We supply drives and handling units to machine builders, and they keep asking for an arm they can build into their own tending and packing cells, next to people and without a fence. So I want a six-axis collaborative robot arm, 600 a year. It carries 5 kg, with the load's centre up to 50 mm off the tool flange. Reach is 917 mm from the shoulder axis to the flange with the tool pointing straight out. Every joint does 180°/s. All joints need a full turn either way, except the elbow, where 145° either way will do. Repeatability ±0.05 mm.

It stands upright, bolted down with four M8 on a 134 mm circle plus two 6 mm dowels on the same circle. Apart from the plug, the foot must fit in a 170 mm circle. The tool face is ISO 9409-1-50-4-M6, with an eight-pin M8 socket giving 24 V, 1 A. Our control box gives 48 V, about 200 W on average and 20 A for moments. Target mass is 22 kg. It has to be IP54, with nothing outside that can snag and no running gap over 4 mm where a finger could go. If the power drops, the arm must hold its load. Force and speed limiting must be assessable to ISO 13849; the firmware is another team's job.

Parts and assembly should stay under €6,500. We're a machining and assembly shop: we can't cut gears or wind motors, and all new tooling together has to stay under €120,000. Customers will want to swap a joint on site with hand tools.

# The design

**What each joint has to hold**

The worst case is the arm stretched level, with the wrist turned so that the load sits as far out as it can. The load is then 183 mm from the first wrist axis (105 mm across, 150 mm out) and 1.0 m from the shoulder.

- Shoulder, J2: the load gives 49 N x 1.0 m = 49 Nm. With estimated masses the arm adds about 70 Nm (elbow joint 21, wrist 40, tubes and elbow 9). Total: about 120 Nm.
- Elbow, J3: about 50 Nm.
- First wrist joint, J4: 49 N x 0.183 m = 9 Nm, plus about 2 Nm for the wrist itself.
- J5 and J6 carry less than J4. J1 is vertical and only accelerates the arm.

**An arm that folds past itself**

J2, J3 and J4 are parallel, and J5 and J6 are each square to the one before. With all links in one plane, the forearm would hit the upper arm long before 145°. So the elbow sets the forearm 130 mm to the side. Between a Ø120 and a Ø80 tube that leaves 30 mm. The lengths are 425 mm, 392 mm and 100 mm from the last wrist crossing to the flange, together 917 mm.

**Two joint sizes, not one or three**

One size for all six joints would be cheapest to tool. But three large joints at the wrist, at an estimated 5 kg instead of 1.5 kg each, add 10.5 kg at 0.84 m. That is 87 Nm more at the shoulder, or about 207 Nm against a gear that lasts at 140 Nm.

Three sizes would suit J3, which uses little more than a third of its gear. They would also need another housing die, cap mould and set of joint parts, so J1 to J3 share the large joint and J4 to J6 the small one. The price is mass at the elbow.

**Gear, motor and brake**

A planetary gear with one arcminute of backlash moves the flange 0.27 mm at full reach, which rules it out at ±0.05 mm. I buy strain wave units with a crossed-roller output bearing, ratio 100. With the rigid ring as output they give 101.

| | Large | Small |
|---|---|---|
| Gear limit, lasting / peak | 140 / 204 Nm | 14 / 36 Nm |
| Motor, lasting / peak | 2.15 / 3.15 Nm | 0.25 / 0.6 Nm |
| At the joint, 65% efficiency | 141 / 207 Nm | 16 / 39 Nm |
| Worst static load | 120 Nm | 11 Nm |
| Brake x 101 | 202 Nm | 35 Nm |

At 180°/s the motors turn at 3,030 rpm. The brakes are spring applied, so they close when the supply falls. The gear's output bearing must take 258 Nm of tilting in the large joint and 59 Nm in the small one, the most that the drives can put into a seam. That is a condition of purchase.

Frameless motors, bought ready wound, sit directly behind the gear. One turned aluminium housing holds the stator and the front bearing, and its flange is the gear's adapter. Brake and encoders follow. One encoder ring reads the motor, the other reads the output through a thin tube.

**Wires that turn with the arm**

Nothing may hang outside, so every joint is hollow. With the drives in the control box, J1, which carries its own motor round, would have to pass eighteen motor phases and six sets of brake and encoder leads. Instead each joint has its own drive board under its cap, and only 48 V rails, their return and a CAN pair pass through. The bundle is 5.4 mm thick in a 12.6 mm liner, and 3.8 mm in a 9 mm one at the wrist.

Slip rings would allow endless turning, but nobody asks for it, and they add six wearing units. Loose fine-stranded wires, clamped at both ends, twist instead. Between wrist joints the free length is about 180 mm, so a full turn gives 2,000° per metre. A jacketed cable would not last at that.

**Seams without outside flanges**

An outside bolting flange would need a 7 mm screw head beyond the Ø120 tube, and its ledge would catch sleeves. So each seam is a spigot in a socket, drawn tight by radial screws and covered by a rubber band.

On the large seam, 24 M4 at 4.5 kN give 108 kN. Closing the loosest fit takes 29 kN. The remaining 79 kN x 0.2 x 0.05 m hold 790 Nm of torque, and half of that in bending. The drives give 204 and 258 Nm. On the small seam, 20 M3 hold 165 and 82 Nm against 36 and 59 Nm. This works only with H6/h6 fits, so every such socket and spigot is held to them.

The forearm's root is the exception. J3 bends it with 171 Nm, more than the small seam holds. There, ten M4 screws inside the tube pull an inner flange onto the elbow, and keep it shut to about 500 Nm.

**Castings for 600 arms**

Milled from solid, a large housing starts as a 122 x 141 x 126 mm block of 5.9 kg and ends with walls of mostly 4 mm. We need 1,800 of each size a year, so the housings are gravity die cast in A356 on sand cores, then milled. Base and elbow are made the same way, though the base needs no core. The two arm tubes, 600 of each, are sand cast on cores, which saves two dies from the tooling budget. At the forearm's 3 mm waist, even J3's full 204 Nm gives only 204 Nm / 10.1 cm³ = 20 MPa, so the wall is set by casting and stiffness.

Caps are moulded in flame-retardant PC-ABS. Inner plates and flanges are turned in our own shop. Output flanges are 7075-T6, because they carry the gear screws and the seam threads.

**Water, fingers and stopping**

Links turn past each other with a 0.5 mm gap, closed behind by a felt ring. Lip seals keep the gear's grease out of motor and bore. O-rings seal the seams and foam gaskets the caps.

Six torque sensors would be six more precision units to buy within €6,500. Collisions are found from motor current and from the difference between the two encoders. Two processors on each drive board check speed and force separately, and either can stop the joint and close its brake.

**Building and swapping a joint**

Each joint module is built on the bench, slid into its housing and screwed from the cap side. The drive board goes in last and comes off first. The arm is built upward from the base, passing the harness through at each seam. The forearm's ten screws are driven down its tube before J4 closes it.

The arm beyond a loosened seam can drop, so switch off and prop or sling it first. To swap a joint, take off the caps, unplug and untie the harness, roll back the bands, and undo the locating screws with a hex key and the radial screws with a T20 or T10 key. The joint is calibrated afterwards.

**Check against the brief**

- Reach: met, 425 + 392 + 100 = 917 mm.
- Payload: to be tested. J2 has 20 Nm in hand on estimated masses. J4 is tight: the felt may drag 1 to 2 Nm, which makes 13 of 14 Nm. That drag must be measured, and the felt squeezed less if it is higher. The tilting ratings need the gear supplier's confirmation.
- Speed: to be tested. One large motor at peak torque and full speed gives 1,000 W, more than 48 V x 20 A = 960 W. The controller must plan moves within the current, and not all axes can peak together.
- Turning range: missed at J2. The joint itself can turn fully, but its axis is only 138 mm above the table, so the 425 mm upper arm meets the table first. A taller base is no cure, as the elbow would then strike it. Question to the buyer: is a turn that ends at the table enough? The other joints are to be tested for wire life. The elbow is set to the 145° asked, which keeps the first wrist axis 248 mm from the shoulder axis. At 165° it would come to 112 mm, with 10 mm at most between the two housings. There are no hard stops, and near the fold the controller must keep the wrist off the shoulder. A hand could still be crushed there, so both processors must hold force and speed in the fold to what a trapped hand can bear. Those limits are still to be worked out and measured.
- Repeatability and IP54: to be tested.
- Average power: missed. The motors' 4 A, 0.85 A for brakes and gate drivers and 0.7 A for electronics and tool make 5.55 A x 48 V = 266 W against 200 W. The controller must keep the motors to 2.6 A on average, and the working pace which that leaves has yet to be calculated.
- Mass: missed. The estimate is 23.8 kg against 22 kg, and the oversized elbow joint is the first place to save. Question to the buyer: will 23.8 kg do, or is a lighter elbow worth a third joint size with its own die, cap mould and parts? Whether that saves the whole 1.8 kg, and keeps tooling under €120,000, is still to be worked out.
- Foot: met, 149 mm of 170 mm. Bolts: met, four M8 on a 134 mm circle. Dowels: met, two 6 mm holes held to H7 on the same circle.
- Tool face: met, four M6 on a 50 mm circle, a 63 h8 spigot, a 31.5 H7 recess and a 6 H7 dowel hole. Tool supply: to be tested.
- Running gaps: met, 0.5 mm against 4 mm. Nothing snags: met, with all wiring inside above the base plug and the guiding button only 1 mm proud.
- Holding without power: met by brake rating, 202 Nm against 120 and 35 Nm against 11.
- ISO 13849: to be assessed with the firmware.
- Joint swap: hand tools suffice; the time is to be tested.
- Cost and tooling: not costed. Both must be priced against €6,500 and €120,000 before we order dies. Shared joints, sand-cast tubes and the absence of torque sensors serve them.

The model below has neither a full turn at J2 nor a lighter elbow joint. I won't release it before the fold is safe for a hand, and I need the buyer's two answers before we order dies.

design.py (build123d, millimetres) builds the pieces and their assembly, and ends with product, the parts list, where each made piece names the folder of its shop programs. Its other words: bodies: what moves as one, the first standing still; joins: how the copies of a body hold; joints: a tree, each at 0 in the pose drawn; couples: gears, screws, belts and cables; cables: drawn only; order: each copy with the way it comes from, and how far; show: about six seconds of the product at work; stands: false if it is held, hung or bolted down; mounted: what a wall, door or bench holds; yearly: how many are made in a year; spec: the ratings, loads, sizes and flows of such a product; drives: what moves each axis; tools: tool points with their payload; tolerances: datums, sizes and fits that matter, by piece. Part 1 of 3:

FILE: design.py
"""Six-axis collaborative arm: 5 kg payload, 917 mm reach, two sizes of hollow strain-wave joint."""

import functools
import math

from build123d import *


# ---------------------------------------------------------------- fits and threads
SLIP = 0.04  # play of a pilot, off the shaft's diameter
SEAM_PLAY = 0.02  # the same for a spigot between two links, H6/h6
MODULE_PLAY = 0.1  # the same for a whole joint module in its housing
K5 = 0.01  # a ground journal, over its bearing's bore
H7 = 0.01  # a seat, over its bearing's outside
HUB_PLAY, PRESS = 0.02, 0.03  # a ground shaft under a hub that slides on, and over one that is pressed on
PRESS_LIMITS = (0.028, 0.039)  # of such a pressed seat, over the size of its H7 bore
BOND = 0.06  # play of a bonded seat
EDGE = 0.3  # broken edge
LEAD = 0.5  # lead-in chamfer
GAP = 0.5  # running gap between two links
PITCH = {2: 0.4, 2.5: 0.45, 3: 0.5, 4: 0.7, 6: 1, 8: 1.25}
CLEAR = {2: 2.4, 2.5: 2.9, 3: 3.4, 4: 4.5, 8: 9}
HEAD = {2: 3.8, 2.5: 4.5, 3: 5.5, 4: 7, 8: 13}  # ISO 4762
SUNK_HEAD = 2.24  # ISO 10642, times the thread
SEAM_HEAD, LOBES = {3: 5.5, 4: 8.4}, {3: 2.8, 4: 3.95}  # ISO 14581: the head, and its T10 or T20 socket across the lobes
PCB = 1.6

# ---------------------------------------------------------------- links
POSE = (-14, -34.5, 51, -51, 39, 42)
RANGE = (360, 360, 145, 360, 360, 360)
UPPER_ARM, FOREARM = 425, 392  # J2 to J3, J3 to J4
ELBOW_SIDE, ELBOW_UP = 67, 73  # the elbow's two faces, from where J3 crosses the forearm's axis
RATIO, SPEED = 101, 180
PAYLOAD = 5

# ---------------------------------------------------------------- patterns of both joint sizes
SEAM_CORD, SEAM_CHAMFER = 1, 1.4  # O-ring in the corner between spigot, shoulder and socket
MODULE_ANGLES = (90, 270)
POST_ANGLES, PLATE_ANGLES = (45, 135, 225, 315), (0, 180)
BRAKE_ANGLES, READER_ANGLES = (60, 180, 300), (0, 120, 240)
BRANCH_AT, BRANCH_BUS_AT, CENTRE_AT, CENTRE_BUS_AT = 22, 58, -25, 155  # sockets of the harness's power and signal wires
ENCODER_AT, BRAKE_AT, THERMISTOR_AT, MOTOR_AT = 90, 107, 253, 270  # leads and their sockets
BAND_THICK, BAND_STRETCH = 1.5, 0.015  # the band is moulded this share under its seat
GASKET_THICK, GASKET_WIDE, CAP_LIFT = 2, 3, 1.5  # the cap stands on its bosses at this lift, and squeezes the gasket by a third
FELT_AT, FELT_WIDE, FELT_DEEP, FELT_SQUEEZE, MOUTH_LEAD = 2, 3, 2, 0.25, 1  # dust seal on the output flange
BUSH_WALL, BUSH_RIM, BUSH_SLIT, LEAD_SLOT = 0.75, 0.8, 0.1, 3  # round the motor's wires, which are laid in through the slot
CAP_DRAFT, CAP_FLOOR, CAP_BOSS_WALL, CAP_SINK = 0.6, 2.5, 1.4, 4
CAP_MOUTH = 8  # half the height of the oval that opens a low screw well down to its lip
SPRING_ROOM, PILOT, LINER_PLAY = 1, 1.5, 0.2
GEAR_LIP, RELIEF, FACE_CORD, FACE_GROOVE = 2, 1, 1, (1.5, 0.75)  # pilot round the flexspline's boss, room behind its diaphragm, O-ring on the boss
SEAL_LEAD_IN, RING_GROOVE = 25, 0.5  # angle at the end of a seal's track, depth of the retaining ring's groove
READ_HEAD, READ_GAP, TRACK, SET_SCREW = 0.9, 0.4, 2, (2, 3)  # an encoder's chip, its gap, the ring's disc and its screw
SHIM = 1  # under each encoder ring, picked from 0.1 to 2 in steps of 0.05 to set the head's gap
NOSE_PILOT, KEY_BACK = 5, 1.5  # the motor shaft's end that the wave generator slides on, and how far its key stands back in its bore
READER_SPACER, READER_SCREW = (2, 7, 4), (2, 5)  # the spacer's thread, height and stud
BOARD_GAP, BOARD_SCREW = 3, 6
GRIP, GRIP_BITE = 0.85, 0.3  # the bore of a harness grip as a share of the bundle, and how far a tie is drawn into it
TIE_WIDE, TIE_THICK, TIE_HEAD, TIE_ROOM, TIE_GROOVE, TIE_LAND = 2.5, 1, (3.5, 4.5, 4), 2.7, 0.4, 2  # cable tie, and its place between two lands
NECK_WALL, CLIP_THICK, CLIP_BEND, CLIP_DROP, SLEEVE_LONG = 1.5, 1, 1, 25, 8  # saddle on the board mount, and clip in the branch
CLAMP_WALL, CLAMP_WIDE, CLAMP_REACH = 1.4, 6, 7.2  # cushioned clamps in base and tool end: wall and tabs, width, from screw to eye
# mated plugs of 1.25 mm pitch: long, wide, high
PAIR_SOCKET, BUS_SOCKET, ENCODER_SOCKET, READER_SOCKET = (4.25, 3.2, 5.7), (6.75, 3.2, 5.7), (8, 5, 5.7), (8, 7, 4.4)
FUSE_HOLDER, FUSE_PINS, FUSE_AT = (16, 6.7, 7.4), (9.9, 3.4), 30
FUSE_BODY, FUSE_BLADE, FUSE_PITCH = (10.9, 3.8, 8.8), (2.8, 0.8, 7), 8.1  # mini blade fuse, ISO 8820-3
SIGNAL_LEAD, THIN_LEAD, TOOL_LEAD, BEND = 2, 1, 2, 3.1  # and the radius of a bend in diameters


class Large:
    """J1 to J3. z runs along the joint's axis toward the cap, x along the branch; the two cross at the origin."""

    name = "large"
    r, branch_r, blend = 61, 60, 7
    face, branch, band = -63, 80, 10  # the next link's face, the branch's face, the seam band's width
    rim, slope = 35, 25  # the cap's seat: height on the axis, angle
    # cap rows: share of the radius, height over the seat, tilt, shift along x
    dome = ((1, 0, 25, 0), (0.988, 7, 24, 0), (0.96, 16, 21, -0.5), (0.89, 27, 18, -1.5), (0.78, 37, 15, -3), (0.63, 44.5, 13, -5), (0.47, 49, 12, -7), (0.33, 50.5, 11, -8))
    cap_r, cap_screw, cap_angles = 52, (3, 10), (0, 144, 216)
    cap_lip = 36  # over its seat, where the wall of each low screw well ends in a land 0.6 thick
    wall, cap_wall, window = 4, 2.5, 44
    spigot_r, spigot, spigot_bore, clocking_at = 50, 18, 43, 13.5
    spigot_under = 0.022  # the most that a spigot may be under its socket's size, h6
    seam_count, seam_screw, clocking = 24, (4, 14), (4, 12, 2.5, 2)  # the clocking screw's thread, length, dog and dog's length
    flange_web, collar, mouth_r = 9.5, 6.5, 57
    # hat-type strain wave gear, size 25
    gear_r, gear_front, gear_back, pitch_r = 55, -61, -27, 32
    spline_r, spline, brim, boss_r, cup, race = 43, 12, 3, 45.5, 0.7, 3
    gear_circle, gear_count, output_circle, output_count = 51, 12, 38.5, 16
    gear_screw, output_screw, module_screw, puller, puller_circle = (4, 25), (4, 30), (3, 12), 4, 21
    adapter, ledge, nose_r, cord = 8, 7, 23, 1.5
    bearing, tail_bearing, seal, front_seal = (25, 37, 7), (17, 26, 5), (30, 40, 4), (30, 37, 4)  # 6805, 6803
    bearing_at, retainer, seal_lead, motor_floor = -34, 0.8, 1.25, -23.5
    stator_r, stator_bore, stack_at, stack, winding = 40, 25, -17, 28, 5
    sleeve_r, plate, plate_screw, post_circle, post, post_high, post_stud = 46.5, 5, 10, 43.25, 3, 30, 12
    shaft_bore, shaft_end, shaft_flat, rotor_seat, shaft_collar = 20, 24, 11.3, 28, 32
    tube, tube_bore, tube_flat, liner_bore = 18, 14, 8.1, 12.6
    brake_r, brake, brake_circle, brake_screw = 36, 14, 31, (3, 20)
    ring_r, pole_pairs, head_r, reader_circle, reader_hole = 28, 64, 24.3, 32, 10  # nonius rings and their read heads
    mount_bore, mount_r, foot, roof, gate, grip_r = 37, 39, 4, 2, 16, 7
    board_hole, pin_r, centre_r, bridge_r, pad = 15.5, 19.5, 20, 28, (38, 11)
    lead_r, motor_lead, motor_wire, power_wire, bundle, sleeve = 34, 5, 2.2, 2.6, 5.4, 6.5
    branch_socket, centre_socket, motor_socket = (10.2, 22, 5.2), (10.2, 5.2, 17.5), (11.9, 19, 5.2)  # XT30 and MR30, mated
    power_pins = 1.8, 5, 3.5  # hole, and pitch in the harness and motor sockets
    rated, peak = 140, 204  # the gear's limits for mean torque and for starts and stops


class Small:
    """J4 to J6, laid out like the large joint."""

    name = "small"
    r, branch_r, blend = 41, 40, 6
    face, branch, band = -49, 56, 7.5
    rim, slope = 25, 26
    dome = ((1, 0, 26, 0), (0.99, 6, 24, 0), (0.964, 20, 18, 0), (0.905, 36, 12, -0.5), (0.76, 47.5, 7, -1), (0.55, 52.6, 5, -1.5), (0.42, 53.5, 4, -2))
    cap_r, cap_screw, cap_angles = 33.8, (2.5, 8), (0, 140, 220)
    cap_lip = 48.5
    wall, cap_wall, window = 3, 2.2, 28
    spigot_r, spigot, spigot_bore, clocking_at = 33, 14, 27.5, 10.5
    spigot_under = 0.02
    seam_count, seam_screw, clocking = 20, (3, 10), (3, 8, 2, 1.5)
    flange_web, collar, mouth_r = 6.5, 6, 37
    # hat-type strain wave gear, size 14
    gear_r, gear_front, gear_back, pitch_r = 35, -47.5, -24, 18
    spline_r, spline, brim, boss_r, cup, race = 25, 7.5, 2.5, 27, 0.5, 2
    gear_circle, gear_count, output_circle, output_count = 32, 8, 22, 8
    gear_screw, output_screw, module_screw, puller, puller_circle = (3, 20), (3, 20), (2, 10), 2, 12.5
    adapter, ledge, nose_r, cord = 6, 5, 15.5, 1
    bearing, tail_bearing, seal, front_seal = (17, 26, 5), (12, 21, 5), (22, 28, 4), (20, 26, 4)  # 6803, 6801
    bearing_at, retainer, seal_lead, motor_floor = -28.5, 0.55, 1, -21
    stator_r, stator_bore, stack_at, stack, winding = 24, 15.5, -14.5, 14, 5
    sleeve_r, plate, plate_screw, post_circle, post, post_high, post_stud = 29, 4, 8, 26.4, 2.5, 40, 10
    shaft_bore, shaft_end, shaft_flat, rotor_seat, shaft_collar = 13.5, 16, 7.6, 19, 22
    tube, tube_bore, tube_flat, liner_bore = 12.7, 10.2, 5.7, 9
    brake_r, brake, brake_circle, brake_screw = 22, 13, 19.3, (2, 16)
    ring_r, pole_pairs, head_r, reader_circle, reader_hole = 15, 32, 11.2, 18.5, 7.5
    mount_bore, mount_r, foot, roof, gate, grip_r = 22.25, 23.5, 2.5, 9.5, 14, 5
    board_hole, pin_r, centre_r, bridge_r, pad = 7, 11, 14, 17, (24, 6)
    lead_r, motor_lead, motor_wire, power_wire, bundle, sleeve = 20.5, 3.5, 1.3, 1.5, 3.8, 5
    branch_socket, centre_socket, motor_socket = (6, 17, 7), (6, 7, 16), (8.5, 17, 7)  # Nano-Fit, mated
    power_pins = 1.2, 2.5, 2.5
    rated, peak = 14, 36


for s in (Large, Small):  # the stack along the axis, from the output to the drive board
    s.skirt = s.face + GAP
    s.seat_r = s.branch_r - BAND_THICK
    s.socket = s.spigot + GAP
    s.screw_at = s.band - SEAM_HEAD[s.seam_screw[0]] / 2 - 0.2  # as deep as the band still covers the heads
    s.inner_r = s.r - s.wall
    s.collar_r = s.module_r = s.mouth_r - GAP
    s.throat_r = s.sleeve_r + 0.4
    s.spline_back = s.gear_front + s.spline
    s.race_front, s.race_back = s.spline_back + 2, s.gear_back - s.brim
    s.cup_r = s.pitch_r - s.cup
    s.web_front, s.tube_front = s.face - s.flange_web, s.face - s.spigot
    s.seal_floor = s.gear_front - s.front_seal[2]
    s.hub_floor, s.hub_r = s.seal_floor - 2, s.front_seal[0] / 2 + 2
    s.wave_front = s.gear_front + 2
    s.lip_at = s.gear_back - GEAR_LIP
    s.face_groove_r = s.boss_r + 1.5
    s.adapter_back = s.gear_back + s.adapter
    s.ledge_back = s.adapter_back + s.ledge
    s.module_seat = s.adapter_back - s.module_screw[0] - 0.4
    s.bearing_seat, s.bearing_back = (s.bearing[1] + H7) / 2, s.bearing_at + s.bearing[2]
    s.seal_back = s.bearing_at - 2.5
    s.nose = s.seal_back - s.seal[2]
    s.rotor_at = s.stack_at - 1
    s.stack_end = s.stack_at + s.stack
    s.rear_bearing_at = s.stack_end + 3
    s.spring_at = s.rear_bearing_at + s.bearing[2]
    s.sleeve_end = s.stack_end + s.winding + PILOT + 1
    s.plate_back = s.sleeve_end + s.plate
    s.foot_at = s.plate_back - PILOT
    s.post_at = s.foot_at + s.foot
    s.brake_bore = s.bearing[1] / 2 + 1
    s.brake_back = s.plate_back + s.brake
    s.reader_r, s.reader_at = s.brake_r - GAP, s.brake_back + READER_SPACER[1]
    s.reader_top = s.reader_at + PCB
    s.ring_face, s.output_face = s.reader_at - READ_HEAD - READ_GAP, s.reader_top + READ_HEAD + READ_GAP
    s.hub_end, s.tube_shoulder = s.brake_back + GAP - SHIM, s.output_face - SHIM
    s.shaft_tail = s.ring_face - GAP
    s.tail_at = s.reader_at + 8.5
    s.tube_tail = s.tail_at + s.tail_bearing[2] + SHIM  # the bearing follows the ring, and finds its journal with any shim
    s.grip_at = s.tube_tail + SHIM + 1
    s.mount_top = s.grip_at + 1.5
    s.board_at = s.post_at + s.post_high
    s.roof_top, s.board_top = s.board_at - BOARD_GAP, s.board_at + PCB
    s.roof_at = s.roof_top - s.roof
    s.neck_r, s.tie_at = s.grip_r + NECK_WALL, max(s.mount_top, s.board_top) + TIE_LAND
    s.neck_top = s.tie_at + TIE_ROOM + TIE_LAND
    s.bush_top = s.neck_top + 1
    s.clip_out = s.sleeve_r - s.post_circle + TIE_THICK + EDGE  # from the clip's screw to its leg
    s.clip_eye = s.clip_out + CLIP_THICK + s.sleeve / 2
    s.beside = s.sleeve_r + 2  # where the leads rise past the drive board

# ---------------------------------------------------------------- base
BASE_HEIGHT = 75
BASE_FLARE = ((74.5, 5), (73.6, 8), (67, 20), (62.5, 40), (Large.branch_r, BASE_HEIGHT - Large.band))  # radius, height
BASE_ROOM = (50.5, 48)  # inside radius below and above
BASE_FOOT, BOLT_CIRCLE, BOLT, BOLT_ANGLES = 8, 67, (8, 20), (45, 135, 225, 315)
SCALLOP_R, SCALLOP_AT = 12, 72.1
DOWEL, DOWEL_ANGLES, DOWEL_SCALLOP_R = 6, (90, 270), 6.5
COVER_R, COVER_THICK, COVER_PLAY, COVER_CIRCLE, COVER_SCREW, COVER_ANGLES = 61, 3, 0.3, 56.5, (3, 8), (20, 110, 200, 290)
COVER_RING, COVER_GROOVE = (104, 1.5), (52.6, 2, 1.17)  # O-ring, and its groove's middle radius, width and depth
INLET_HEIGHT, INLET_FACE, INLET_SPOT, INLET_THREAD = 24, 62, 25, (16, 1.5)
INLET_D, INLET_LONG, INLET_IN, BASE_CABLE = 21, 30, 14, 17
STANDOFF, STANDOFF_SHANK, STANDOFF_AT, CLAMP_SCREW = (3, 22), 4.2, -34, (3, 10)  # carries the harness clamp

# ---------------------------------------------------------------- arm tubes and elbow
UPPER_LENGTH = UPPER_ARM - 2 * Large.branch
FORE_LENGTH = FOREARM - ELBOW_UP - Small.branch
UPPER_WAIST, FORE_WAIST = 47.5, 35  # radius at the middle
UPPER_WALL, FORE_WALL, ELBOW_WALL = 3.5, 3, 4
# rows that pull the elbow's surface: (y, z) on the inside of the bend, (y, z) on its outside, half width
ELBOW_ROWS = (((ELBOW_SIDE - Large.band, 60), (ELBOW_SIDE - Large.band, -60), 60), ((51.5, 60), (29, -60), 60), ((45, 60), (-70, -59), 57),
              ((40.5, 63), (-38, 37), 39.5), ((40, ELBOW_UP - Small.band), (-40, ELBOW_UP - Small.band), 40))
SOCKET_FLOOR, SOCKET_STEP = 3, 1.5  # the cast ledge behind a socket
ARM_SCREW = (4, 16)  # the upper arm's seam screws, longer for its cast spigots
ROOT_FLANGE, ROOT_BORE, ROOT_CIRCLE, ROOT_COUNT, ROOT_SCREW = 8, 17.5, 23, 10, (4, 16)  # the inner flanges of forearm and elbow
ROOT_FACE, ROOT_STOCK, ROOT_GAP = 27, 1.5, 0.1  # radius and depth of the face under the heads; the shoulder stays clear so that the flanges bear

# ---------------------------------------------------------------- tool end, ISO 9409-1-50-4-M6
TOOL_R, TOOL_BODY, TOOL_LENGTH, TOOL_EDGE = 39, 42, 51, 1.5
ISO_SPIGOT, ISO_RECESS, ISO_CIRCLE, ISO_THREAD, ISO_DOWEL = (63, 6.5), (31.5, 6.2), 25, (6, 8), (6, 6.2)
ISO_ANGLES = (45, 135, 225, 315)
ISO_PLAY, ISO_IT8 = 0.02, 0.046  # off the spigot's diameter, and the width of its h8
TOOL_FLOOR, TOOL_ROOM, TOOL_SPACER = 37, 32, (2.5, 6, 5)  # the spacer's thread, height and stud
PORT_AT, PORT_FACE, PORT_D, PORT_THREAD, PORT_IN = 25, 37.5, 13, (10, 0.75), 11
BUTTON_ANGLE, PORT_ANGLE = 33, -33
TOOL_BOARD_R, TOOL_BOARD_CIRCLE, TOOL_BOARD_SCREW, TOOL_BOARD_ANGLES = 24, 20.5, (2.5, 6), (90, 180, 270)
TOOL_SOCKET, TOOL_SOCKET_AT, TOOL_SOCKET_ANGLE, TOOL_HARNESS_AT = (6.5, 5, 5.7), 15, 120, 6  # the port's plug, 8.2 across corners, passes its tapped hole
TOOL_CLAMP_ANGLE = TOOL_BOARD_ANGLES[1]

# ---------------------------------------------------------------- helpers
DOWN = (Align.CENTER, Align.CENTER, Align.MAX)
UP = (Align.CENTER, Align.CENTER, Align.MIN)
FAR = 150


def tan(angle):
    return math.tan(math.radians(angle))


def polar(r, angle, z=0):
    return Vector(r * math.cos(math.radians(angle)), r * math.sin(math.radians(angle)), z)


def around(r, angles, z=0):
    """Places on a circle, each with its x pointing outward."""
    return [Rot(0, 0, a) * Pos(r, 0, z) for a in angles]


def ring_angles(count, start=None):
    return [(180 / count if start is None else start) + k * 360 / count for k in range(count)]


def gear_angles(s):
    return ring_angles(s.gear_count)


def output_angles(s):
    """Turned so that no seam screw points at one."""
    return ring_angles(s.output_count, 90 / s.seam_count)


def radial(r, angles, z):
    """Places on a cylinder, each with its z pointing outward."""
    return [Location(Plane(polar(r, a, z), x_dir=(0, 0, -1), z_dir=polar(1, a))) for a in angles]


def broken(points):
    """An outline of (r, z) from corners (r, z) and chamfered corners (r, z, chamfer)."""
    outline = []
    for before, (r, z, *size), after in zip([points[-1], *points], points, [*points[1:], points[0]]):
        for other in (before, after) if size else ():
            share = size[0] / math.dist((r, z), other[:2])
            outline.append((r + (other[0] - r) * share, z + (other[1] - z) * share))
        outline += [] if size else [(r, z)]
    return outline


def section(points, plane=Plane.XZ):
    """The sketch of a turned piece."""
    return Face(Wire.make_polygon([plane.from_local_coords(p) for p in broken(points)]))


def curved_section(curve, points):
    """The same with one side a smooth curve; points lead from its end back to its start."""
    rest = [Vector(r, 0, z) for r, z in broken([curve[-1], *points, curve[0]])]
    through = [Vector(r, 0, z) for r, z in curve]
    return Face(Wire([Edge.make_three_point_arc(*through) if len(through) == 3 else Edge.make_spline(through), *(Edge.make_line(a, b) for a, b in zip(rest, rest[1:]))]))


def ring(inner, outer, low, high, edge=EDGE):
    return section([(r, z, edge) if edge and r else (r, z) for r, z in ((inner, low), (outer, low), (outer, high), (inner, high))])


def oval(centre, u, v):
    """An ellipse with the half axes u and v."""
    points = [Vector(centre) + Vector(u) * math.cos(k * math.pi / 12) + Vector(v) * math.sin(k * math.pi / 12) for k in range(24)]
    return Wire([Edge.make_spline(points, periodic=True, parameters=list(range(25)))])


def drill(places, d, depth):
    with Locations(*places):
        Cylinder(d / 2, depth, align=DOWN, mode=Mode.SUBTRACT)


def core_depth(d, depth):
    return depth + 2 * PITCH[d]


def tap(places, d, depth):
    """Blind tapped holes, with their core holes."""
    drill(places, d, depth)
    drill(places, d - PITCH[d], core_depth(d, depth))


def countersink(places, d, depth, head):
    drill(places, CLEAR[d], depth)
    mouth = head / 2 + LEAD
    with Locations(*(place * Pos(0, 0, LEAD) for place in places)):
        Cone(d / 2, mouth, mouth - d / 2, rotation=(0, 0, 45), align=DOWN, mode=Mode.SUBTRACT)


def notch(angle, start, wide, low, high):
    """A round-ended slot from the radius start out through the rim."""
    with Locations(*around(start + wide / 2, [angle], low)):
        Cylinder(wide / 2, high - low, align=UP, mode=Mode.SUBTRACT)
        Box(FAR, wide, high - low, align=(Align.MIN, Align.CENTER, Align.MIN), mode=Mode.SUBTRACT)


# ---------------------------------------------------------------- the seam between two links
# A seam's place lies in the face of its socket, with z out of the socket and x toward the clocking screw.
# The links are pressed shoulder to shoulder, the screws draw the socket's wall onto the spigot, and friction (0.2) carries the load. At the fit's loosest (0.044 and 0.039):
#   24 x 4.5 kN (4.9 N m on a T20 bit), less 29 kN that close the play, hold 790 N m of torque and 395 N m of bending; the drives give 204 and 258.
#   20 x 2.2 kN (1.8 N m on a T10 bit), less 19 kN, hold 165 and 82 N m; the drives give 36 and 59.
def seam_screws(s, seam=Pos(), r=None):
    return [seam * place for place in radial(r or s.seat_r, ring_angles(s.seam_count), -s.screw_at)]


def clocking_place(s, seam=Pos(), r=None):
    return seam * radial(r or s.spigot_r - SEAM_PLAY / 2 + s.clocking[1] - s.clocking[3], [0], -s.clocking_at)[0]


def seam_thread(s):
    return s.seam_screw[1] - (s.seat_r - s.spigot_r) + 1.5 * PITCH[s.seam_screw[0]]


def dog_hole(s):
    """Diameter and depth of the spigot's blind hole for the clocking screw."""
    return s.clocking[2] + 0.1, s.clocking[3] + 1


def clocking_hole(s, seam):
    drill([clocking_place(s, seam, s.r + 2)], s.clocking[0], s.r - s.spigot_r + 3)


def socket_holes(s, seam):
    countersink(seam_screws(s, seam), s.seam_screw[0], s.seat_r - s.spigot_r + 1, SEAM_HEAD[s.seam_screw[0]])
    clocking_hole(s, seam)


def socket_bore(s, seam):
    """The bore of a socket, with the chamfer that leads the spigot in and holds the O-ring."""
    outline = [(0, -s.socket), (s.spigot_r, -s.socket), (s.spigot_r, -SEAM_CHAMFER), (s.spigot_r + SEAM_CHAMFER, 0), (0, 0)]
    return seam * Solid.revolve(section(outline), 360, Axis.Z)


BASE_SEAM = Pos(0, 0, BASE_HEIGHT)
ELBOW_LARGE_SEAM = Location(Plane((0, ELBOW_SIDE, 0), x_dir=(-1, 0, 0), z_dir=(0, 1, 0)))
ELBOW_SMALL_SEAM = Location(Plane((0, 0, ELBOW_UP), x_dir=(0, -1, 0), z_dir=(0, 0, 1)))
TOOL_SEAM = Rot(0, 180, 0)


def branch_seam(s):
    return Location(Plane((s.branch, 0, 0), x_dir=(0, 0, 1), z_dir=(1, 0, 0)))


def tube_seams(length):
    return Pos(), Pos(0, 0, length) * Rot(180, 0, 0)


def root_screws(z, seam=Pos()):
    """The screws of the forearm's flange, at a height over the floor of the elbow's socket."""
    return [seam * place for place in around(ROOT_CIRCLE, ring_angles(ROOT_COUNT), z - Small.socket)]


def band_outline(s):
    inner = s.seat_r * (1 - BAND_STRETCH)
    return [(inner, -s.band + 0.1), (s.branch_r, -s.band + 0.1, LEAD), (s.branch_r, -0.1, LEAD), (inner, -0.1)]


def seam_band(s):
    """Rubber band that hides and seals a seam's screws, drawn as moulded."""
    with BuildPart() as part:
        revolve(section(band_outline(s)), Axis.Z)
    return part.part


# ---------------------------------------------------------------- housing, gasket and cap
def rim_plane(s, lift=0):
    return Plane(Pos(0, 0, s.rim + lift) * Rot(0, -s.slope, 0))


def cap_seats(s, lift=0):
    """Where the cap's three bosses stand on those of the housing."""
    return [Pos(0, 0, s.rim + polar(s.cap_r, a).X * tan(s.slope) - CAP_SINK + lift) * around(s.cap_r, [a])[0] for a in s.cap_angles]


def cap_bore(s):
    return HEAD[s.cap_screw[0]] / 2 + 0.25


def gear_spot(s):
    return HEAD[s.gear_screw[0]] + 1.5


def cap_spot(s):
    return round(2 * (cap_bore(s) + CAP_BOSS_WALL))


def cap_thread(s):
    return s.cap_screw[1] - CAP_FLOOR + 1


@functools.cache
def housing_skin(s):
    """Barrel and branch with their blend, before the ends are cut."""
    with BuildPart() as part:
        Cylinder(s.r, 2 * (s.branch + 20), rotation=(0, 0, 180))
        with BuildSketch(Plane.YZ):
            Circle(s.branch_r)
        extrude(amount=s.branch + 20)
        fillet(part.edges().filter_by(GeomType.BSPLINE), s.blend)
    return part.part


@functools.cache
def housing_room(s):
    """The cored room of a housing: barrel, branch and the window between them, less the cap's bosses."""
    with BuildPart() as part:
        floor = s.branch - s.socket - SOCKET_FLOOR
        with BuildSketch(Plane.YZ):
            Circle(s.branch_r - s.wall)
        extrude(amount=floor)
        with BuildSketch(Plane.YZ):
            Circle(s.spigot_r - SOCKET_STEP)
        extrude(amount=FAR)
        with Locations((0, 0, s.ledge_back + 2)):
            Cylinder(s.r - 0.2, FAR, rotation=(0, 0, 180), align=DOWN, mode=Mode.SUBTRACT)
        with Locations((0, 0, s.window)):
            Cylinder(s.r - 0.2, FAR, rotation=(0, 0, 180), align=UP, mode=Mode.SUBTRACT)
        with Locations((0, 0, s.ledge_back + LEAD)):
            Cylinder(s.inner_r, FAR, rotation=(0, 0, 180), align=UP)
        boss_r, deep = cap_bore(s) + CAP_BOSS_WALL - 0.2, core_depth(s.cap_screw[0], cap_thread(s)) + 2.5
        with Locations(*cap_seats(s, LEAD)):
            Cylinder(boss_r, deep, align=DOWN, mode=Mode.SUBTRACT)
            Box(s.inner_r - s.cap_r + 1, 2 * boss_r, deep, align=(Align.MIN, Align.CENTER, Align.MAX), mode=Mode.SUBTRACT)
    return part.part


def gear_bore_outline(s):
    return [(0, s.skirt), (s.mouth_r + MOUTH_LEAD, s.skirt), (s.mouth_r, s.skirt + MOUTH_LEAD), (s.mouth_r, s.lip_at - GAP), (s.module_r, s.lip_at), (s.module_r, s.adapter_back),
            (s.throat_r, s.adapter_back), (s.throat_r, s.ledge_back + 1), (0, s.ledge_back + 1)]


def housing(s):
    """Cast T that carries a joint module in its barrel and the next link in its branch."""
    with BuildPart() as part:
        add(housing_skin(s))
        split(bisect_by=Plane.XY.offset(s.skirt))
        split(bisect_by=rim_plane(s), keep=Keep.BOTTOM)
        split(bisect_by=Plane.YZ.offset(s.branch - s.band), keep=Keep.BOTTOM)
        with Locations(branch_seam(s)):
            Cylinder(s.seat_r, s.band, align=DOWN)
        add(housing_room(s), mode=Mode.SUBTRACT)
        revolve(section(gear_bore_outline(s)), Axis.Z, mode=Mode.SUBTRACT)
        add(socket_bore(s, branch_seam(s)), mode=Mode.SUBTRACT)
        socket_holes(s, branch_seam(s))
        drill(around(s.gear_circle, gear_angles(s), s.ledge_back + 1), gear_spot(s), 1)
        drill(around(s.gear_circle, gear_angles(s), s.ledge_back), CLEAR[s.gear_screw[0]], s.ledge)
        drill(cap_seats(s, 1), cap_spot(s), 1)
        tap(cap_seats(s), s.cap_screw[0], cap_thread(s))
    return part.part


def gasket_axes(s):
    return s.r / math.cos(math.radians(s.slope)), s.r


def gasket(s):
    """Closed-cell seal under the cap, with adhesive on the housing's side, drawn as cut."""
    long, short = gasket_axes(s)
    with BuildPart() as part:
        with BuildSketch():
            Ellipse(long, short)
            Ellipse(long - GASKET_WIDE, short - GASKET_WIDE, mode=Mode.SUBTRACT)
        extrude(amount=GASKET_THICK)
    return part.part


@functools.cache
def dome(s, wall=0.0, below=0.0):
    """The cap's outer body, or the body that lies wall inside it and runs on below its rim."""
    rows = []
    for k, (share, high, tilt, shift) in enumerate(s.dome):
        a, b = s.dome[max(k - 1, 0)], s.dome[min(k + 1, len(s.dome) - 1)]
        lean = math.pi / 2 if k == len(s.dome) - 1 else math.atan2((a[0] - b[0]) * s.r, b[1] - a[1])
        rows.append((share * s.r - wall * math.cos(lean), high - wall * math.sin(lean) - (below if k == 0 else 0), tilt, shift))
    return Solid.make_loft([oval((x, 0, s.rim + CAP_LIFT + h + x * tan(a)), (-r, 0, -r * tan(a)), (0, -r, 0)) for r, h, a, x in rows])


@functools.cache
def cap_bosses(s):
    """Three screw tubes, each joined to the wall above the rim."""
    r, tall = cap_bore(s) + CAP_BOSS_WALL, 90
    with BuildPart() as part:
        for seat in cap_seats(s):
            with BuildSketch(Plane(seat)):
                with Locations((r * 1.5, 0)):
                    SlotCenterToCenter(r * 3, 2 * r - 0.4)
            extrude(amount=tall, taper=-CAP_DRAFT)
        split(bisect_by=rim_plane(s, CAP_LIFT + 1))
        add(dome(s, s.cap_wall / 2), mode=Mode.INTERSECT)
        with BuildPart():
            with Locations(*cap_seats(s)):
                Cone(r, r + tall * tan(CAP_DRAFT), tall, rotation=(0, 0, 180), align=UP)
            add(dome(s, s.cap_wall / 3, 8), mode=Mode.INTERSECT)
    return part.part


def cap_holes(s):
    r, small, tall = cap_bore(s), CLEAR[s.cap_screw[0]] / 2, 90
    pin = Solid.revolve(section([(0, 0), (small, 0), (small, CAP_FLOOR), (r, CAP_FLOOR), (r + tall * tan(CAP_DRAFT), CAP_FLOOR + tall), (0, CAP_FLOOR + tall)]), 360, Axis.Z)
    return [seat * pin for seat in cap_seats(s)]


def cap_mouths(s):
    """The two low wells leave the dome where it is steep; an oval notch ends each one's outer wall in a land."""
    with BuildPart() as part:
        for seat in cap_seats(s, s.cap_lip + CAP_MOUTH)[1:]:
            with BuildSketch(Plane(seat * Rot(0, 90, 0))):
                Ellipse(CAP_MOUTH, cap_bore(s), rotation=180)
            extrude(amount=s.r - s.cap_r)
    return part.part


def cap(s):
    """Moulded helmet over the joint's boards."""
    with BuildPart() as part:
        add(dome(s))
        add(dome(s, s.cap_wall, 1), mode=Mode.SUBTRACT)
        add(cap_bosses(s))
        add(cap_holes(s), mode=Mode.SUBTRACT)
        add(cap_mouths(s), mode=Mode.SUBTRACT)
    return part.part


# ---------------------------------------------------------------- the joint module
def rim_groove(s):
    """Seat radius, groove radius, start and width of the seal between motor housing and housing."""
    return s.module_r, s.module_r - 0.8 * s.cord, s.gear_back + 0.9, 1.35 * s.cord


def retainer_groove(s):
    """The same of the front bearing's retaining ring."""
    return s.bearing_seat, s.bearing_seat + RING_GROOVE, s.bearing_at - s.retainer - 0.05, s.retainer + 0.05


def motor_housing_outline(s):
    rim, seal, shoulder = s.module_r - MODULE_PLAY / 2, s.seal[1] / 2, s.bearing[1] / 2 - 1.25
    return [(seal, s.nose, LEAD), (s.nose_r, s.nose, EDGE), (s.nose_r, s.lip_at), (rim, s.lip_at, EDGE), (rim, s.adapter_back, LEAD),
            (s.sleeve_r, s.adapter_back), (s.sleeve_r, s.sleeve_end, EDGE), (s.stator_r, s.sleeve_end, EDGE), (s.stator_r, s.stack_at), (s.stator_r - 1, s.stack_at),
            (s.stator_r - 1, s.motor_floor), (shoulder, s.motor_floor, EDGE), (shoulder, s.bearing_back), (s.bearing_seat, s.bearing_back), (s.bearing_seat, s.seal_back, EDGE), (seal, s.seal_back)]


def gear_recess_outline(s):
    """It centres and clamps the flexspline by its thick boss alone, and leaves tube and diaphragm free."""
    floor = s.gear_back + RELIEF
    return [(s.nose_r, s.lip_at), (s.gear_r + EDGE, s.lip_at), (s.gear_r, s.lip_at + EDGE), (s.gear_r, s.gear_back), (s.boss_r, s.gear_back), (s.boss_r, floor), (s.nose_r, floor)]


def post_thread(s):
    return 2.5 * s.post + 1


def motor_housing(s):
    """Carries the stator, the front bearing and the lip seal; its flange is the gear's adapter plate."""
    with BuildPart() as part:
        revolve(section(motor_housing_outline(s)), Axis.Z)
        revolve(section(gear_recess_outline(s)), Axis.Z, mode=Mode.SUBTRACT)
        wide, deep = FACE_GROOVE
        revolve(ring(s.face_groove_r - wide / 2, s.face_groove_r + wide / 2, s.gear_back, s.gear_back + deep, 0), Axis.Z, mode=Mode.SUBTRACT)
        for seat, floor, start, wide in (rim_groove(s), retainer_groove(s)):
            revolve(ring(floor, seat, start, start + wide, 0), Axis.Z, mode=Mode.SUBTRACT)
        drill(around(s.gear_circle, gear_angles(s), s.adapter_back), CLEAR[s.gear_screw[0]], s.adapter)
        drill(around(s.gear_circle, MODULE_ANGLES, s.adapter_back), CLEAR[s.module_screw[0]], s.adapter)
        drill(around(s.gear_circle, MODULE_ANGLES, s.adapter_back), HEAD[s.module_screw[0]] + 0.5, s.adapter_back - s.module_seat)
        tap(around(s.post_circle, POST_ANGLES + PLATE_ANGLES, s.sleeve_end), s.post, post_thread(s))
    return part.part


def motor_shaft_outline(s, stock=0):
    """Each journal ends just inside its bearing, so that the next hub bears on the inner ring. The nose begins with a pilot, on which the wave generator still turns."""
    bore, collar = s.shaft_bore / 2, s.shaft_collar / 2
    nose, end, journal, seat = (d / 2 + stock for d in (s.shaft_end + PRESS, s.shaft_end - HUB_PLAY, s.bearing[0] + K5, s.rotor_seat))
    front, rear = s.bearing_at + EDGE, s.spring_at - EDGE
    pilot = [(nose, s.gear_front, LEAD + stock)] if stock else [(end, s.gear_front, LEAD), (end, s.gear_front + NOSE_PILOT), (nose, s.gear_front + NOSE_PILOT)]  # its step is left to the grinder
    return [(bore, s.gear_front, 0.2), *pilot, (nose, front), (journal, front, 0.2), (journal, s.bearing_back), (seat, s.bearing_back, 0.2), (seat, s.rotor_at - 2.5),
            (collar, s.rotor_at - 2.5, EDGE), (collar, s.rotor_at, EDGE), (seat, s.rotor_at), (seat, s.rear_bearing_at, EDGE), (journal, s.rear_bearing_at), (journal, rear, EDGE),
            (end, rear), (end, s.shaft_tail, EDGE), (bore, s.shaft_tail, 0.2)]


def shaft_flats(s):
    """From and to of the flat for the wave generator, and of that for the brake hub and the encoder ring's screw."""
    return (s.gear_front, s.bearing_at - KEY_BACK + GAP), (brake_disc_at(s) - 1, s.shaft_tail)


def motor_shaft(s):
    with BuildPart() as part:
        revolve(section(motor_shaft_outline(s)), Axis.Z)
        for low, high in shaft_flats(s):
            with Locations((s.shaft_flat, 0, low)):
                Box(5, s.shaft_end, high - low, align=(Align.MIN, Align.CENTER, Align.MIN), mode=Mode.SUBTRACT)
    return part.part


def bearing_plate_outline(s):
    pilot, spigot, step, front = s.stator_r - SLIP / 2, s.brake_bore - SLIP / 2, s.mount_bore - SLIP / 2, s.rear_bearing_at - GAP
    hub, bore, floor = s.stator_bore - 0.5, s.bearing[1] / 2 - 2.5, s.spring_at + SPRING_ROOM
    return [(s.bearing_seat, front, LEAD), (hub, front, EDGE), (hub, s.sleeve_end - PILOT), (pilot, s.sleeve_end - PILOT, LEAD), (pilot, s.sleeve_end), (s.sleeve_r, s.sleeve_end, EDGE),
            (s.sleeve_r, s.foot_at, EDGE), (step, s.foot_at), (step, s.plate_back, EDGE), (spigot, s.plate_back), (spigot, s.plate_back + PILOT, LEAD), (bore, s.plate_back + PILOT, EDGE),
            (bore, floor), (s.bearing_seat, floor)]


def bush_recess(s):
    return s.motor_lead + 4 * BUSH_WALL


def bearing_plate(s):
    """Closes the motor, lets the rear bearing float against its wave spring, and centres the brake and the board mount."""
    with BuildPart() as part:
        revolve(section(bearing_plate_outline(s)), Axis.Z)
        drill(around(s.post_circle, POST_ANGLES + PLATE_ANGLES, s.plate_back), CLEAR[s.post], s.plate + PILOT)
        drill(around(s.brake_circle, BRAKE_ANGLES, s.plate_back), s.brake_screw[0], s.plate + PILOT)
        drill(around(s.lead_r, [MOTOR_AT], s.plate_back), s.motor_lead + 2 * BUSH_WALL, s.plate + PILOT)
        drill(around(s.lead_r, [MOTOR_AT], s.plate_back), bush_recess(s), BUSH_RIM)
        notch(MOTOR_AT, s.lead_r - LEAD_SLOT / 2, LEAD_SLOT, s.sleeve_end - PILOT, s.plate_back)
    return part.part


def output_flange_outline(s):
    spigot, bore, back, seal, hub = s.spigot_r - SEAM_PLAY / 2, s.tail_bearing[0] / 2, s.face + s.collar, s.front_seal[1] / 2, s.front_seal[0] / 2 + 1
    return [(bore, s.tube_front, EDGE), (spigot, s.tube_front, 1), (spigot, s.face), (s.collar_r, s.face, EDGE), (s.collar_r, back, EDGE), (s.spline_r, back, LEAD), (s.spline_r, s.gear_front),
            (seal, s.gear_front, LEAD), (seal, s.seal_floor), (hub, s.seal_floor), (hub, s.hub_floor), (bore, s.hub_floor, 0.2)]


def output_flange(s):
    """Screwed to the rigid ring of the gear; its spigot goes into the next link's socket, and its hub holds the hollow shaft."""
    seam = Pos(0, 0, s.face)
    with BuildPart() as part:
        revolve(section(output_flange_outline(s)), Axis.Z)
        revolve(ring(s.hub_r, s.spigot_bore, s.tube_front, s.web_front, 0), Axis.Z, mode=Mode.SUBTRACT)
        revolve(ring(s.collar_r - FELT_DEEP, s.r, s.face + FELT_AT, s.face + FELT_AT + FELT_WIDE, 0), Axis.Z, mode=Mode.SUBTRACT)
        drill(around(s.output_circle, output_angles(s), s.gear_front), CLEAR[s.output_screw[0]], s.gear_front - s.web_front)
        tap(seam_screws(s, seam, s.spigot_r), s.seam_screw[0], seam_thread(s))
        drill([clocking_place(s, seam, s.spigot_r)], *dog_hole(s))
    return part.part


def hollow_shaft_outline(s, stock=0):
    bore, tube = s.tube_bore / 2, s.tube / 2
    seat, journal = ((s.tail_bearing[0] + over) / 2 + stock for over in (PRESS, K5))
    return [(bore, s.tube_front), (seat, s.tube_front, EDGE), (seat, s.hub_floor), (tube, s.hub_floor), (tube, s.tube_shoulder), (journal, s.tube_shoulder),
            (journal, s.tube_tail, EDGE), (bore, s.tube_tail)]


def ring_screws(s):
    """Where the set screws of the motor's and of the output's encoder ring stand, with their points on the flats."""
    reach = SET_SCREW[1]
    return radial(s.shaft_flat + reach, [0], s.ring_face - TRACK - 1.5) + radial(s.tube_flat + reach, [0], s.output_face + TRACK + 1.5)


def hollow_shaft(s):
    """Brings the joint's angle back to the encoder board, and lets the harness through."""
    with BuildPart() as part:
        revolve(section(hollow_shaft_outline(s)), Axis.Z)
        with Locations((s.tube_flat, 0, ring_screws(s)[1].position.Z)):
            Box(2, s.tube, SET_SCREW[0] + 2 * SHIM, align=(Align.MIN, Align.CENTER, Align.CENTER), mode=Mode.SUBTRACT)
    return part.part


def liner(s):
    with BuildPart() as part:
        revolve(ring(s.liner_bore / 2, (s.tube_bore - LINER_PLAY) / 2, s.tube_front - GAP, s.tube_tail + GAP, 0), Axis.Z)
    return part.part


def mount_outline(s):
    seat, hub = (s.tail_bearing[1] + H7) / 2, s.tail_bearing[1] / 2 + 2
    boss = [(hub, s.roof_top), (hub, s.mount_top, EDGE)] if s.mount_top > s.roof_top else []
    return [(s.mount_bore, s.foot_at, EDGE), (s.sleeve_r, s.foot_at, EDGE), (s.sleeve_r, s.post_at, EDGE), (s.mount_r, s.post_at), (s.mount_r, s.roof_top, EDGE), *boss,
            (s.neck_r, s.mount_top), (s.neck_r, s.neck_top, EDGE), (s.grip_r, s.neck_top, EDGE), (s.grip_r, s.grip_at), (seat, s.grip_at), (seat, s.roof_at, LEAD), (s.mount_bore, s.roof_at)]


def head_notch(s):
    """Inner radius and width of the room round the head of a plate screw."""
    wide = HEAD[s.post] + 0.5
    return s.post_circle - wide / 2, wide


def tie_groove(s):
    """Outside radius, floor radius, start and width of the groove in the mount's neck."""
    return s.neck_r, s.neck_r - TIE_GROOVE, s.tie_at, TIE_ROOM


def board_mount(s):
    """A hat over brake and encoders, centred on the bearing plate: the tail bearing floats in it, and its roof takes the heat of the bridges.
    The leads leave by its two gates. Half of its neck is cut away, and the rest is the saddle that the harness is tied to."""
    with BuildPart() as part:
        revolve(section(mount_outline(s)), Axis.Z)
        drill(around(s.post_circle, POST_ANGLES, s.post_at), CLEAR[s.post], s.foot)
        for angle in PLATE_ANGLES:
            notch(angle, *head_notch(s), s.foot_at, s.post_at)
        with Locations(Pos(0, 0, s.foot_at) * Rot(0, 0, ENCODER_AT)):
            Box(FAR, s.gate, s.roof_at - s.foot_at, align=UP, mode=Mode.SUBTRACT)
        seat, floor, start, wide = tie_groove(s)
        revolve(ring(floor, seat, start, start + wide, 0), Axis.Z, mode=Mode.SUBTRACT)
        with Locations((0, 0, s.mount_top + GAP)):
            Box(FAR, FAR, FAR, align=(Align.CENTER, Align.MIN, Align.MIN), mode=Mode.SUBTRACT)
    return part.part


def round_board(r, hole, circle, angles, screw):
    with BuildPart() as part:
        Cylinder(r, PCB, align=UP)
        if hole:
            drill([Pos(0, 0, PCB)], 2 * hole, PCB)
        drill(around(circle, angles, PCB), screw + 0.2, PCB)
    return part.part


def encoder_board(s):
    return round_board(s.reader_r, s.reader_hole, s.reader_circle, READER_ANGLES, READER_SCREW[0])


def power_pins(s):
    """For each power socket its radius and angle, and its pins: outward and across from there."""
    hole, harness, motor = s.power_pins
    pair = [(0, harness / 2), (0, -harness / 2)]
    rows = {"Branch": (s.pin_r, BRANCH_AT, pair), "Centre": (s.centre_r, CENTRE_AT, pair), "Motor": (s.pin_r, MOTOR_AT, [(0, k * motor) for k in (-1, 0, 1)])}
    fuse = (FUSE_AT, CENTRE_AT, [(x * FUSE_PINS[1] / 2, y * FUSE_PINS[0] / 2) for y in (1, -1) for x in (-1, 1)])
    return {**rows, "Fuse": fuse} if s is Large else rows


def drive_board(s):
    """With the holes of the power pins; those of the signal pins are in the layout."""
    with BuildPart() as part:
        add(round_board(s.sleeve_r, s.board_hole, s.post_circle, POST_ANGLES, s.post))
        drill([Rot(0, 0, angle) * Pos(r + x, y, PCB) for r, angle, pins in power_pins(s).values() for x, y in pins], s.power_pins[0], PCB)
    return part.part


# ---------------------------------------------------------------- bought units of a joint
def turned(points):
    with BuildPart() as part:
        revolve(section(points), Axis.Z)
    return part.part


def plain_ring(inner, outer, low, high, edge=EDGE):
    with BuildPart() as part:
        revolve(ring(inner, outer, low, high, edge), Axis.Z)
    return part.part


def key_flat(s, low, high):
    """The flat in a hub's bore that takes the shaft's torque."""
    with Locations((s.shaft_flat + 0.02, 0, low)):
        Box(s.shaft_end / 2 - s.shaft_flat + 0.3, 2 * math.sqrt((s.shaft_end / 2) ** 2 - s.shaft_flat**2) + 0.5, high - low, align=(Align.MIN, Align.CENTER, Align.MIN))


def wave_generator(s):
    """Turned on the shaft's pilot until its key has found the flat, then pressed on until it clamps the front bearing; two tapped holes take a puller.
    Its two hardened and ground hubs are the tracks of the seals, with lead-ins to ISO 6194."""
    bore, cam, front, rear, tip = s.shaft_end / 2, s.cup_r - 0.1, s.front_seal[0] / 2, s.seal[0] / 2, s.hub_floor + GAP
    run = s.seal_lead / tan(SEAL_LEAD_IN)
    with BuildPart() as part:
        revolve(section([(bore, tip), (front - s.seal_lead, tip), (front, tip + run), (front, s.wave_front), (cam, s.wave_front, EDGE), (cam, s.spline_back, EDGE), (rear, s.spline_back),
                         (rear, s.bearing_at - run), (rear - s.seal_lead, s.bearing_at), (bore, s.bearing_at, EDGE)]), Axis.Z)
        key_flat(s, s.wave_front, s.bearing_at - KEY_BACK)
        with Locations((0, 0, s.bearing_at - KEY_BACK)):
            Cone(s.shaft_flat - 0.1, bore - 0.1, 1, align=DOWN, mode=Mode.SUBTRACT)
        drill(around(s.puller_circle, MODULE_ANGLES, s.spline_back), s.puller, s.spline_back - s.wave_front)
    return part.part


def flexspline(s):
    """Thin tube, thin diaphragm and thick outer boss."""
    rim, diaphragm = s.gear_r - SLIP / 2, s.gear_back - s.cup
    with BuildPart() as part:
        revolve(section([(s.cup_r, s.gear_front + 1), (s.pitch_r, s.gear_front + 1), (s.pitch_r, diaphragm), (s.boss_r, diaphragm), (s.boss_r, s.race_back), (rim, s.race_back),
                         (rim, s.gear_back, EDGE), (s.cup_r, s.gear_back, EDGE)]), Axis.Z)
        drill(around(s.gear_circle, gear_angles(s), s.gear_back), CLEAR[s.gear_screw[0]], s.brim)
        drill(around(s.gear_circle, MODULE_ANGLES, s.gear_back), CLEAR[s.module_screw[0]], s.brim)
    return part.part

def circular_spline(s):
    with BuildPart() as part:
        revolve(ring(s.pitch_r + 0.1, s.spline_r - SLIP / 2, s.gear_front, s.spline_back), Axis.Z)
        drill(around(s.output_circle, output_angles(s), s.spline_back), CLEAR[s.output_screw[0]], s.spline)
    return part.part


def raceway(s, play):
    """The line between the rings of the crossed-roller bearing."""
    r, middle = s.spline_r + 0.5 + play, (s.race_front + s.race_back) / 2
    return [(r, middle - s.race), (r + s.race, middle), (r, middle + s.race)]


RACE_THREAD = 9


def output_bearing_inner(s):
    way = raceway(s, 0)
    with BuildPart() as part:
        revolve(section([(s.pitch_r + 0.8, s.spline_back), (way[0][0], s.spline_back), *way, (way[0][0], s.race_back - GAP), (s.pitch_r + 0.8, s.race_back - GAP)]), Axis.Z)
        drill(around(s.output_circle, output_angles(s), s.spline_back + RACE_THREAD), s.output_screw[0], RACE_THREAD)
    return part.part


def output_bearing_outer(s):
    way, rim = raceway(s, 0.06), s.gear_r - SLIP / 2
    with BuildPart() as part:
        revolve(section([(way[0][0], s.race_front), *way, (way[0][0], s.race_back), (rim, s.race_back), (rim, s.race_front, EDGE)]), Axis.Z)
        drill(around(s.gear_circle, gear_angles(s), s.race_back), s.gear_screw[0], RACE_THREAD)
        drill(around(s.gear_circle, MODULE_ANGLES, s.race_back), s.module_screw[0], RACE_THREAD)
    return part.part


def stator(s):
    rim, out, low, high = s.stator_r - BOND / 2, s.stator_r - 1.5, s.stack_at - s.winding, s.stack_end + s.winding
    return turned([(s.stator_bore, s.stack_at), (s.stator_bore + 1, s.stack_at), (s.stator_bore + 1, low, 1.5), (out, low, 1.5), (out, s.stack_at), (rim, s.stack_at, EDGE), (rim, s.stack_end, EDGE),
                   (out, s.stack_end), (out, high, 1), (s.stator_bore + 1, high, 1), (s.stator_bore + 1, s.stack_end), (s.stator_bore, s.stack_end)])


def rotor(s):
    return plain_ring((s.rotor_seat + BOND) / 2, s.stator_bore - 0.5, s.rotor_at, s.stack_end + 1)


def brake_disc_at(s):
    return s.brake_back - 5


def brake_body(s):
    slot, disc = s.brake_circle - s.brake_screw[0], brake_disc_at(s)
    with BuildPart() as part:
        revolve(section([(s.brake_bore, s.plate_back, EDGE), (s.brake_r, s.plate_back, EDGE), (s.brake_r, s.brake_back, EDGE), (s.brake_bore, s.brake_back), (s.brake_bore, disc + 2.6), (slot, disc + 2.6),
                         (slot, disc - 0.1), (s.brake_bore, disc - 0.1)]), Axis.Z)
        drill(around(s.brake_circle, BRAKE_ANGLES, s.brake_back), CLEAR[s.brake_screw[0]], s.brake)
        drill(around(s.reader_circle, READER_ANGLES, s.brake_back), READER_SPACER[0], READER_SPACER[2] + 1)
        notch(MOTOR_AT, s.lead_r - s.motor_lead / 2, s.motor_lead, s.plate_back, s.brake_back)
    return part.part


def brake_disc(s):
    """Its hub slides onto the flat, and lies between the rear bearing's inner ring and the encoder ring's shim."""
    bore, hub, rim, disc = s.shaft_end / 2, s.brake_bore - 2, s.brake_circle - s.brake_screw[0] - 0.5, brake_disc_at(s)
    sleeve, step = bearing_split(s.bearing) - 0.2, s.plate_back + PILOT + GAP
    with BuildPart() as part:
        revolve(section([(bore, s.spring_at, EDGE), (sleeve, s.spring_at), (sleeve, step), (hub, step), (hub, disc), (rim, disc), (rim, disc + 2.5), (hub, disc + 2.5),
                         (hub, s.hub_end), (bore, s.hub_end)]), Axis.Z)
        key_flat(s, disc, s.hub_end)
    return part.part


def ring_hubs(s):
    """Bore and outside radius of the hubs of the two encoder rings."""
    return [(bore / 2, bore / 2 + SET_SCREW[1]) for bore in (s.shaft_end, s.tail_bearing[0] + K5 + HUB_PLAY)]


def motor_ring(s):
    """Its tracks face the underside of the encoder board."""
    (bore, hub), low, disc = ring_hubs(s)[0], s.hub_end + SHIM, s.ring_face - TRACK
    with BuildPart() as part:
        revolve(section([(bore, low, EDGE), (hub, low), (hub, disc), (s.ring_r, disc), (s.ring_r, s.ring_face), (bore, s.ring_face)]), Axis.Z)
        drill([ring_screws(s)[0] * Pos(0, 0, 1)], SET_SCREW[0], SET_SCREW[1] + 1)
    return part.part


def output_ring(s):
    """Its tracks face the top of the encoder board. Poles of 1.28 mm fade to nothing over the 4 mm between the two rings."""
    (bore, hub), disc, high = ring_hubs(s)[1], s.output_face + TRACK, s.tail_at - GAP
    with BuildPart() as part:
        revolve(section([(bore, s.output_face), (s.ring_r, s.output_face), (s.ring_r, disc), (hub, disc), (hub, high), (bore + 1.2, high), (bore + 1.2, s.tail_at), (bore, s.tail_at)]), Axis.Z)
        drill([ring_screws(s)[1] * Pos(0, 0, 1)], SET_SCREW[0], SET_SCREW[1] + 1)
    return part.part


def shim(bore):
    """Its seat is gauged against the head's height, and it is picked so that the ring stands READ_GAP off the head, within 0.05."""
    return plain_ring(bore / 2 + 0.05, bore / 2 + 1, 0, SHIM, 0)


def retaining_ring(s):
    """A spiral ring without lugs."""
    return plain_ring(s.bearing_seat - 1.3, s.bearing_seat + RING_GROOVE, s.bearing_at - s.retainer, s.bearing_at, 0)


def bearing_split(size):
    return size[0] / 2 + 0.16 * (size[1] - size[0])


def ball_track(size, play):
    """The balls, drawn as a ridge on the inner ring that runs in the outer ring's groove"""
    r, middle, ball = bearing_split(size) + play, size[2] / 2, size[2] / 4
    return [(r, 0, EDGE), (r, middle - ball), (r + ball, middle), (r, middle + ball), (r, size[2], EDGE)]


def bearing_inner(size):
    return turned([(size[0] / 2, 0, EDGE), *ball_track(size, 0), (size[0] / 2, size[2], EDGE)])


def bearing_outer(size):
    return turned([(size[1] / 2, 0, EDGE), *ball_track(size, 0.06), (size[1] / 2, size[2], EDGE)])


def wave_spring(s):
    """The room that its waves take at the fitted height, a little into the plate that it presses on"""
    return plain_ring(s.bearing[1] / 2 - 2.5, s.bearing[1] / 2 - 0.4, s.spring_at, s.spring_at + SPRING_ROOM + 0.2, 0)


def lip_seal(size):
    """Its back lies at z = 0, and its lip faces the grease below."""
    shaft, seat, front = size[0] / 2, size[1] / 2, -size[2]
    return turned([(seat, front), (seat, 0, EDGE), (shaft + 0.6, 0), (shaft - 0.05, front + 1), (shaft + 0.9, front + 0.4), (shaft + 1.5, -1), (seat - 1, -1), (seat - 1, front)])


def felt_ring(s):
    return plain_ring(s.collar_r - FELT_DEEP, s.mouth_r + FELT_SQUEEZE, s.face + FELT_AT, s.face + FELT_AT + FELT_WIDE)


def lead_bush(s):
    """Opened at its slit and put round the motor's wires once they lie in the plate; the brake keeps its rim in the recess."""
    bore, seat, rim, low = s.motor_lead / 2, s.motor_lead / 2 + BUSH_WALL + 0.08, bush_recess(s) / 2 - 0.1, s.sleeve_end - PILOT
    with BuildPart() as part:
        revolve(section([(bore, low), (seat, low, EDGE), (seat, s.plate_back - BUSH_RIM), (rim, s.plate_back - BUSH_RIM), (rim, s.plate_back), (bore, s.plate_back)]), Axis.Z)
        Box(FAR, BUSH_SLIT, FAR, align=(Align.MAX, Align.CENTER, Align.CENTER), mode=Mode.SUBTRACT)
    return part.part


def grip_bush(s, bundle):
    """A tie pulls it into the mount's saddle and shut on the harness, so that the twist stays off the plugs. Drawn with its slit shut"""
    bore, seat = GRIP * bundle / 2, s.grip_r + 0.1
    return turned([(bore, s.grip_at, LEAD), (seat, s.grip_at, EDGE), (seat, s.neck_top), (s.neck_r, s.neck_top), (s.neck_r, s.bush_top, EDGE), (bore, s.bush_top, LEAD)])


def bush_tie(s):
    """In the saddle's groove, and drawn into the bush on the open side."""
    groove, bite = s.neck_r - TIE_GROOVE, s.grip_r - GRIP_BITE
    with BuildPart() as part:
        for more, mode in ((TIE_THICK, Mode.ADD), (0, Mode.SUBTRACT)):
            with BuildSketch():
                with BuildLine():
                    CenterArc((0, 0), groove + more, 180, 180)
                    EllipticalCenterArc((0, 0), groove + more, bite + more, start_angle=0, arc_size=180)
                make_face()
            extrude(amount=TIE_WIDE / 2, both=True, mode=mode)
        with Locations((0, bite + TIE_THICK / 2, 0)):
            Box(TIE_HEAD[1], TIE_HEAD[0], TIE_HEAD[2], align=(Align.CENTER, Align.MIN, Align.CENTER))
    return part.part


def clip_ears():
    """From and to, down the clip's leg, of the ears above and below the tie."""
    return [(-CLIP_DROP + side * TIE_ROOM / 2, -CLIP_DROP + side * (TIE_ROOM / 2 + TIE_LAND)) for side in (1, -1)]


def cable_clip(s):
    """A strip under a board screw, bent down past the board. The harness that leaves by the branch is tied to it, and then lowered in with it."""
    foot = clip_ears()[1][1]
    with BuildPart() as part:
        with BuildSketch(Plane.XZ) as side:
            Polygon((0, 0), (s.clip_out, 0), (s.clip_out, foot), (s.clip_out + CLIP_THICK, foot), (s.clip_out + CLIP_THICK, CLIP_THICK), (0, CLIP_THICK), align=None)
            for corner, r in (((s.clip_out, 0), CLIP_BEND), ((s.clip_out + CLIP_THICK, CLIP_THICK), CLIP_BEND + CLIP_THICK)):
                fillet(side.vertices().sort_by_distance((*corner, 0))[0], r)
        extrude(amount=s.sleeve / 2, both=True)
        Cylinder(s.sleeve / 2, CLIP_THICK, align=UP)
        with Locations(*((s.clip_out, 0, sum(ear) / 2) for ear in clip_ears())):
            Box(CLIP_THICK, s.sleeve + 2 * TIE_THICK, TIE_LAND, align=(Align.MIN, Align.CENTER, Align.CENTER))
        drill([Pos(0, 0, CLIP_THICK)], CLEAR[s.post], CLIP_THICK)
    return part.part


def grip_sleeve(s):
    """Cushions the harness on the clip. Drawn with its slit shut"""
    return plain_ring(GRIP * s.bundle / 2, s.sleeve / 2, -SLEEVE_LONG / 2, SLEEVE_LONG / 2)


def clip_tie(s):
    """Round the clip's leg, and drawn into the sleeve."""
    half, back = s.sleeve / 2, s.clip_eye - s.clip_out
    with BuildPart() as part:
        for more, mode in ((TIE_THICK, Mode.ADD), (0, Mode.SUBTRACT)):
            with BuildSketch():
                with Locations((-GRIP_BITE, 0)):
                    Circle(half + more)
                    Rectangle(back - GRIP_BITE + more, 2 * (half + more), align=(Align.MAX, Align.CENTER))
            extrude(amount=TIE_WIDE / 2, both=True, mode=mode)
        with Locations((-half, half + TIE_THICK / 2, 0)):
            Box(TIE_HEAD[1], TIE_HEAD[0], TIE_HEAD[2], align=(Align.MIN, Align.MIN, Align.CENTER))
    return part.part


def harness_clamp(s):
    """A rubber-lined band whose screw draws its two tabs together; the harness runs along y. Drawn shut"""
    bore = GRIP * s.bundle / 2
    with BuildPart() as part:
        Cylinder(CLAMP_WIDE / 2, CLAMP_WALL, align=UP)
        Box(CLAMP_REACH, CLAMP_WIDE, CLAMP_WALL, align=(Align.MIN, Align.CENTER, Align.MIN))
        with Locations(Pos(CLAMP_REACH, 0, CLAMP_WALL / 2) * Rot(90, 0, 0)):
            Cylinder(bore + CLAMP_WALL, CLAMP_WIDE)
            Cylinder(bore, CLAMP_WIDE, mode=Mode.SUBTRACT)
        drill([Pos(0, 0, CLAMP_WALL)], CLEAR[s.post], CLAMP_WALL)
    return part.part


def thermal_pad(s):
    """As squeezed between the roof of the mount and the drive board, with the six transistors sunk in it."""
    with BuildPart() as part:
        Box(s.pad[1], s.pad[0], BOARD_GAP, align=UP)
    return part.part


def fuse_blades(z):
    return [Pos(0, side * FUSE_PITCH / 2, z) for side in (-1, 1)]
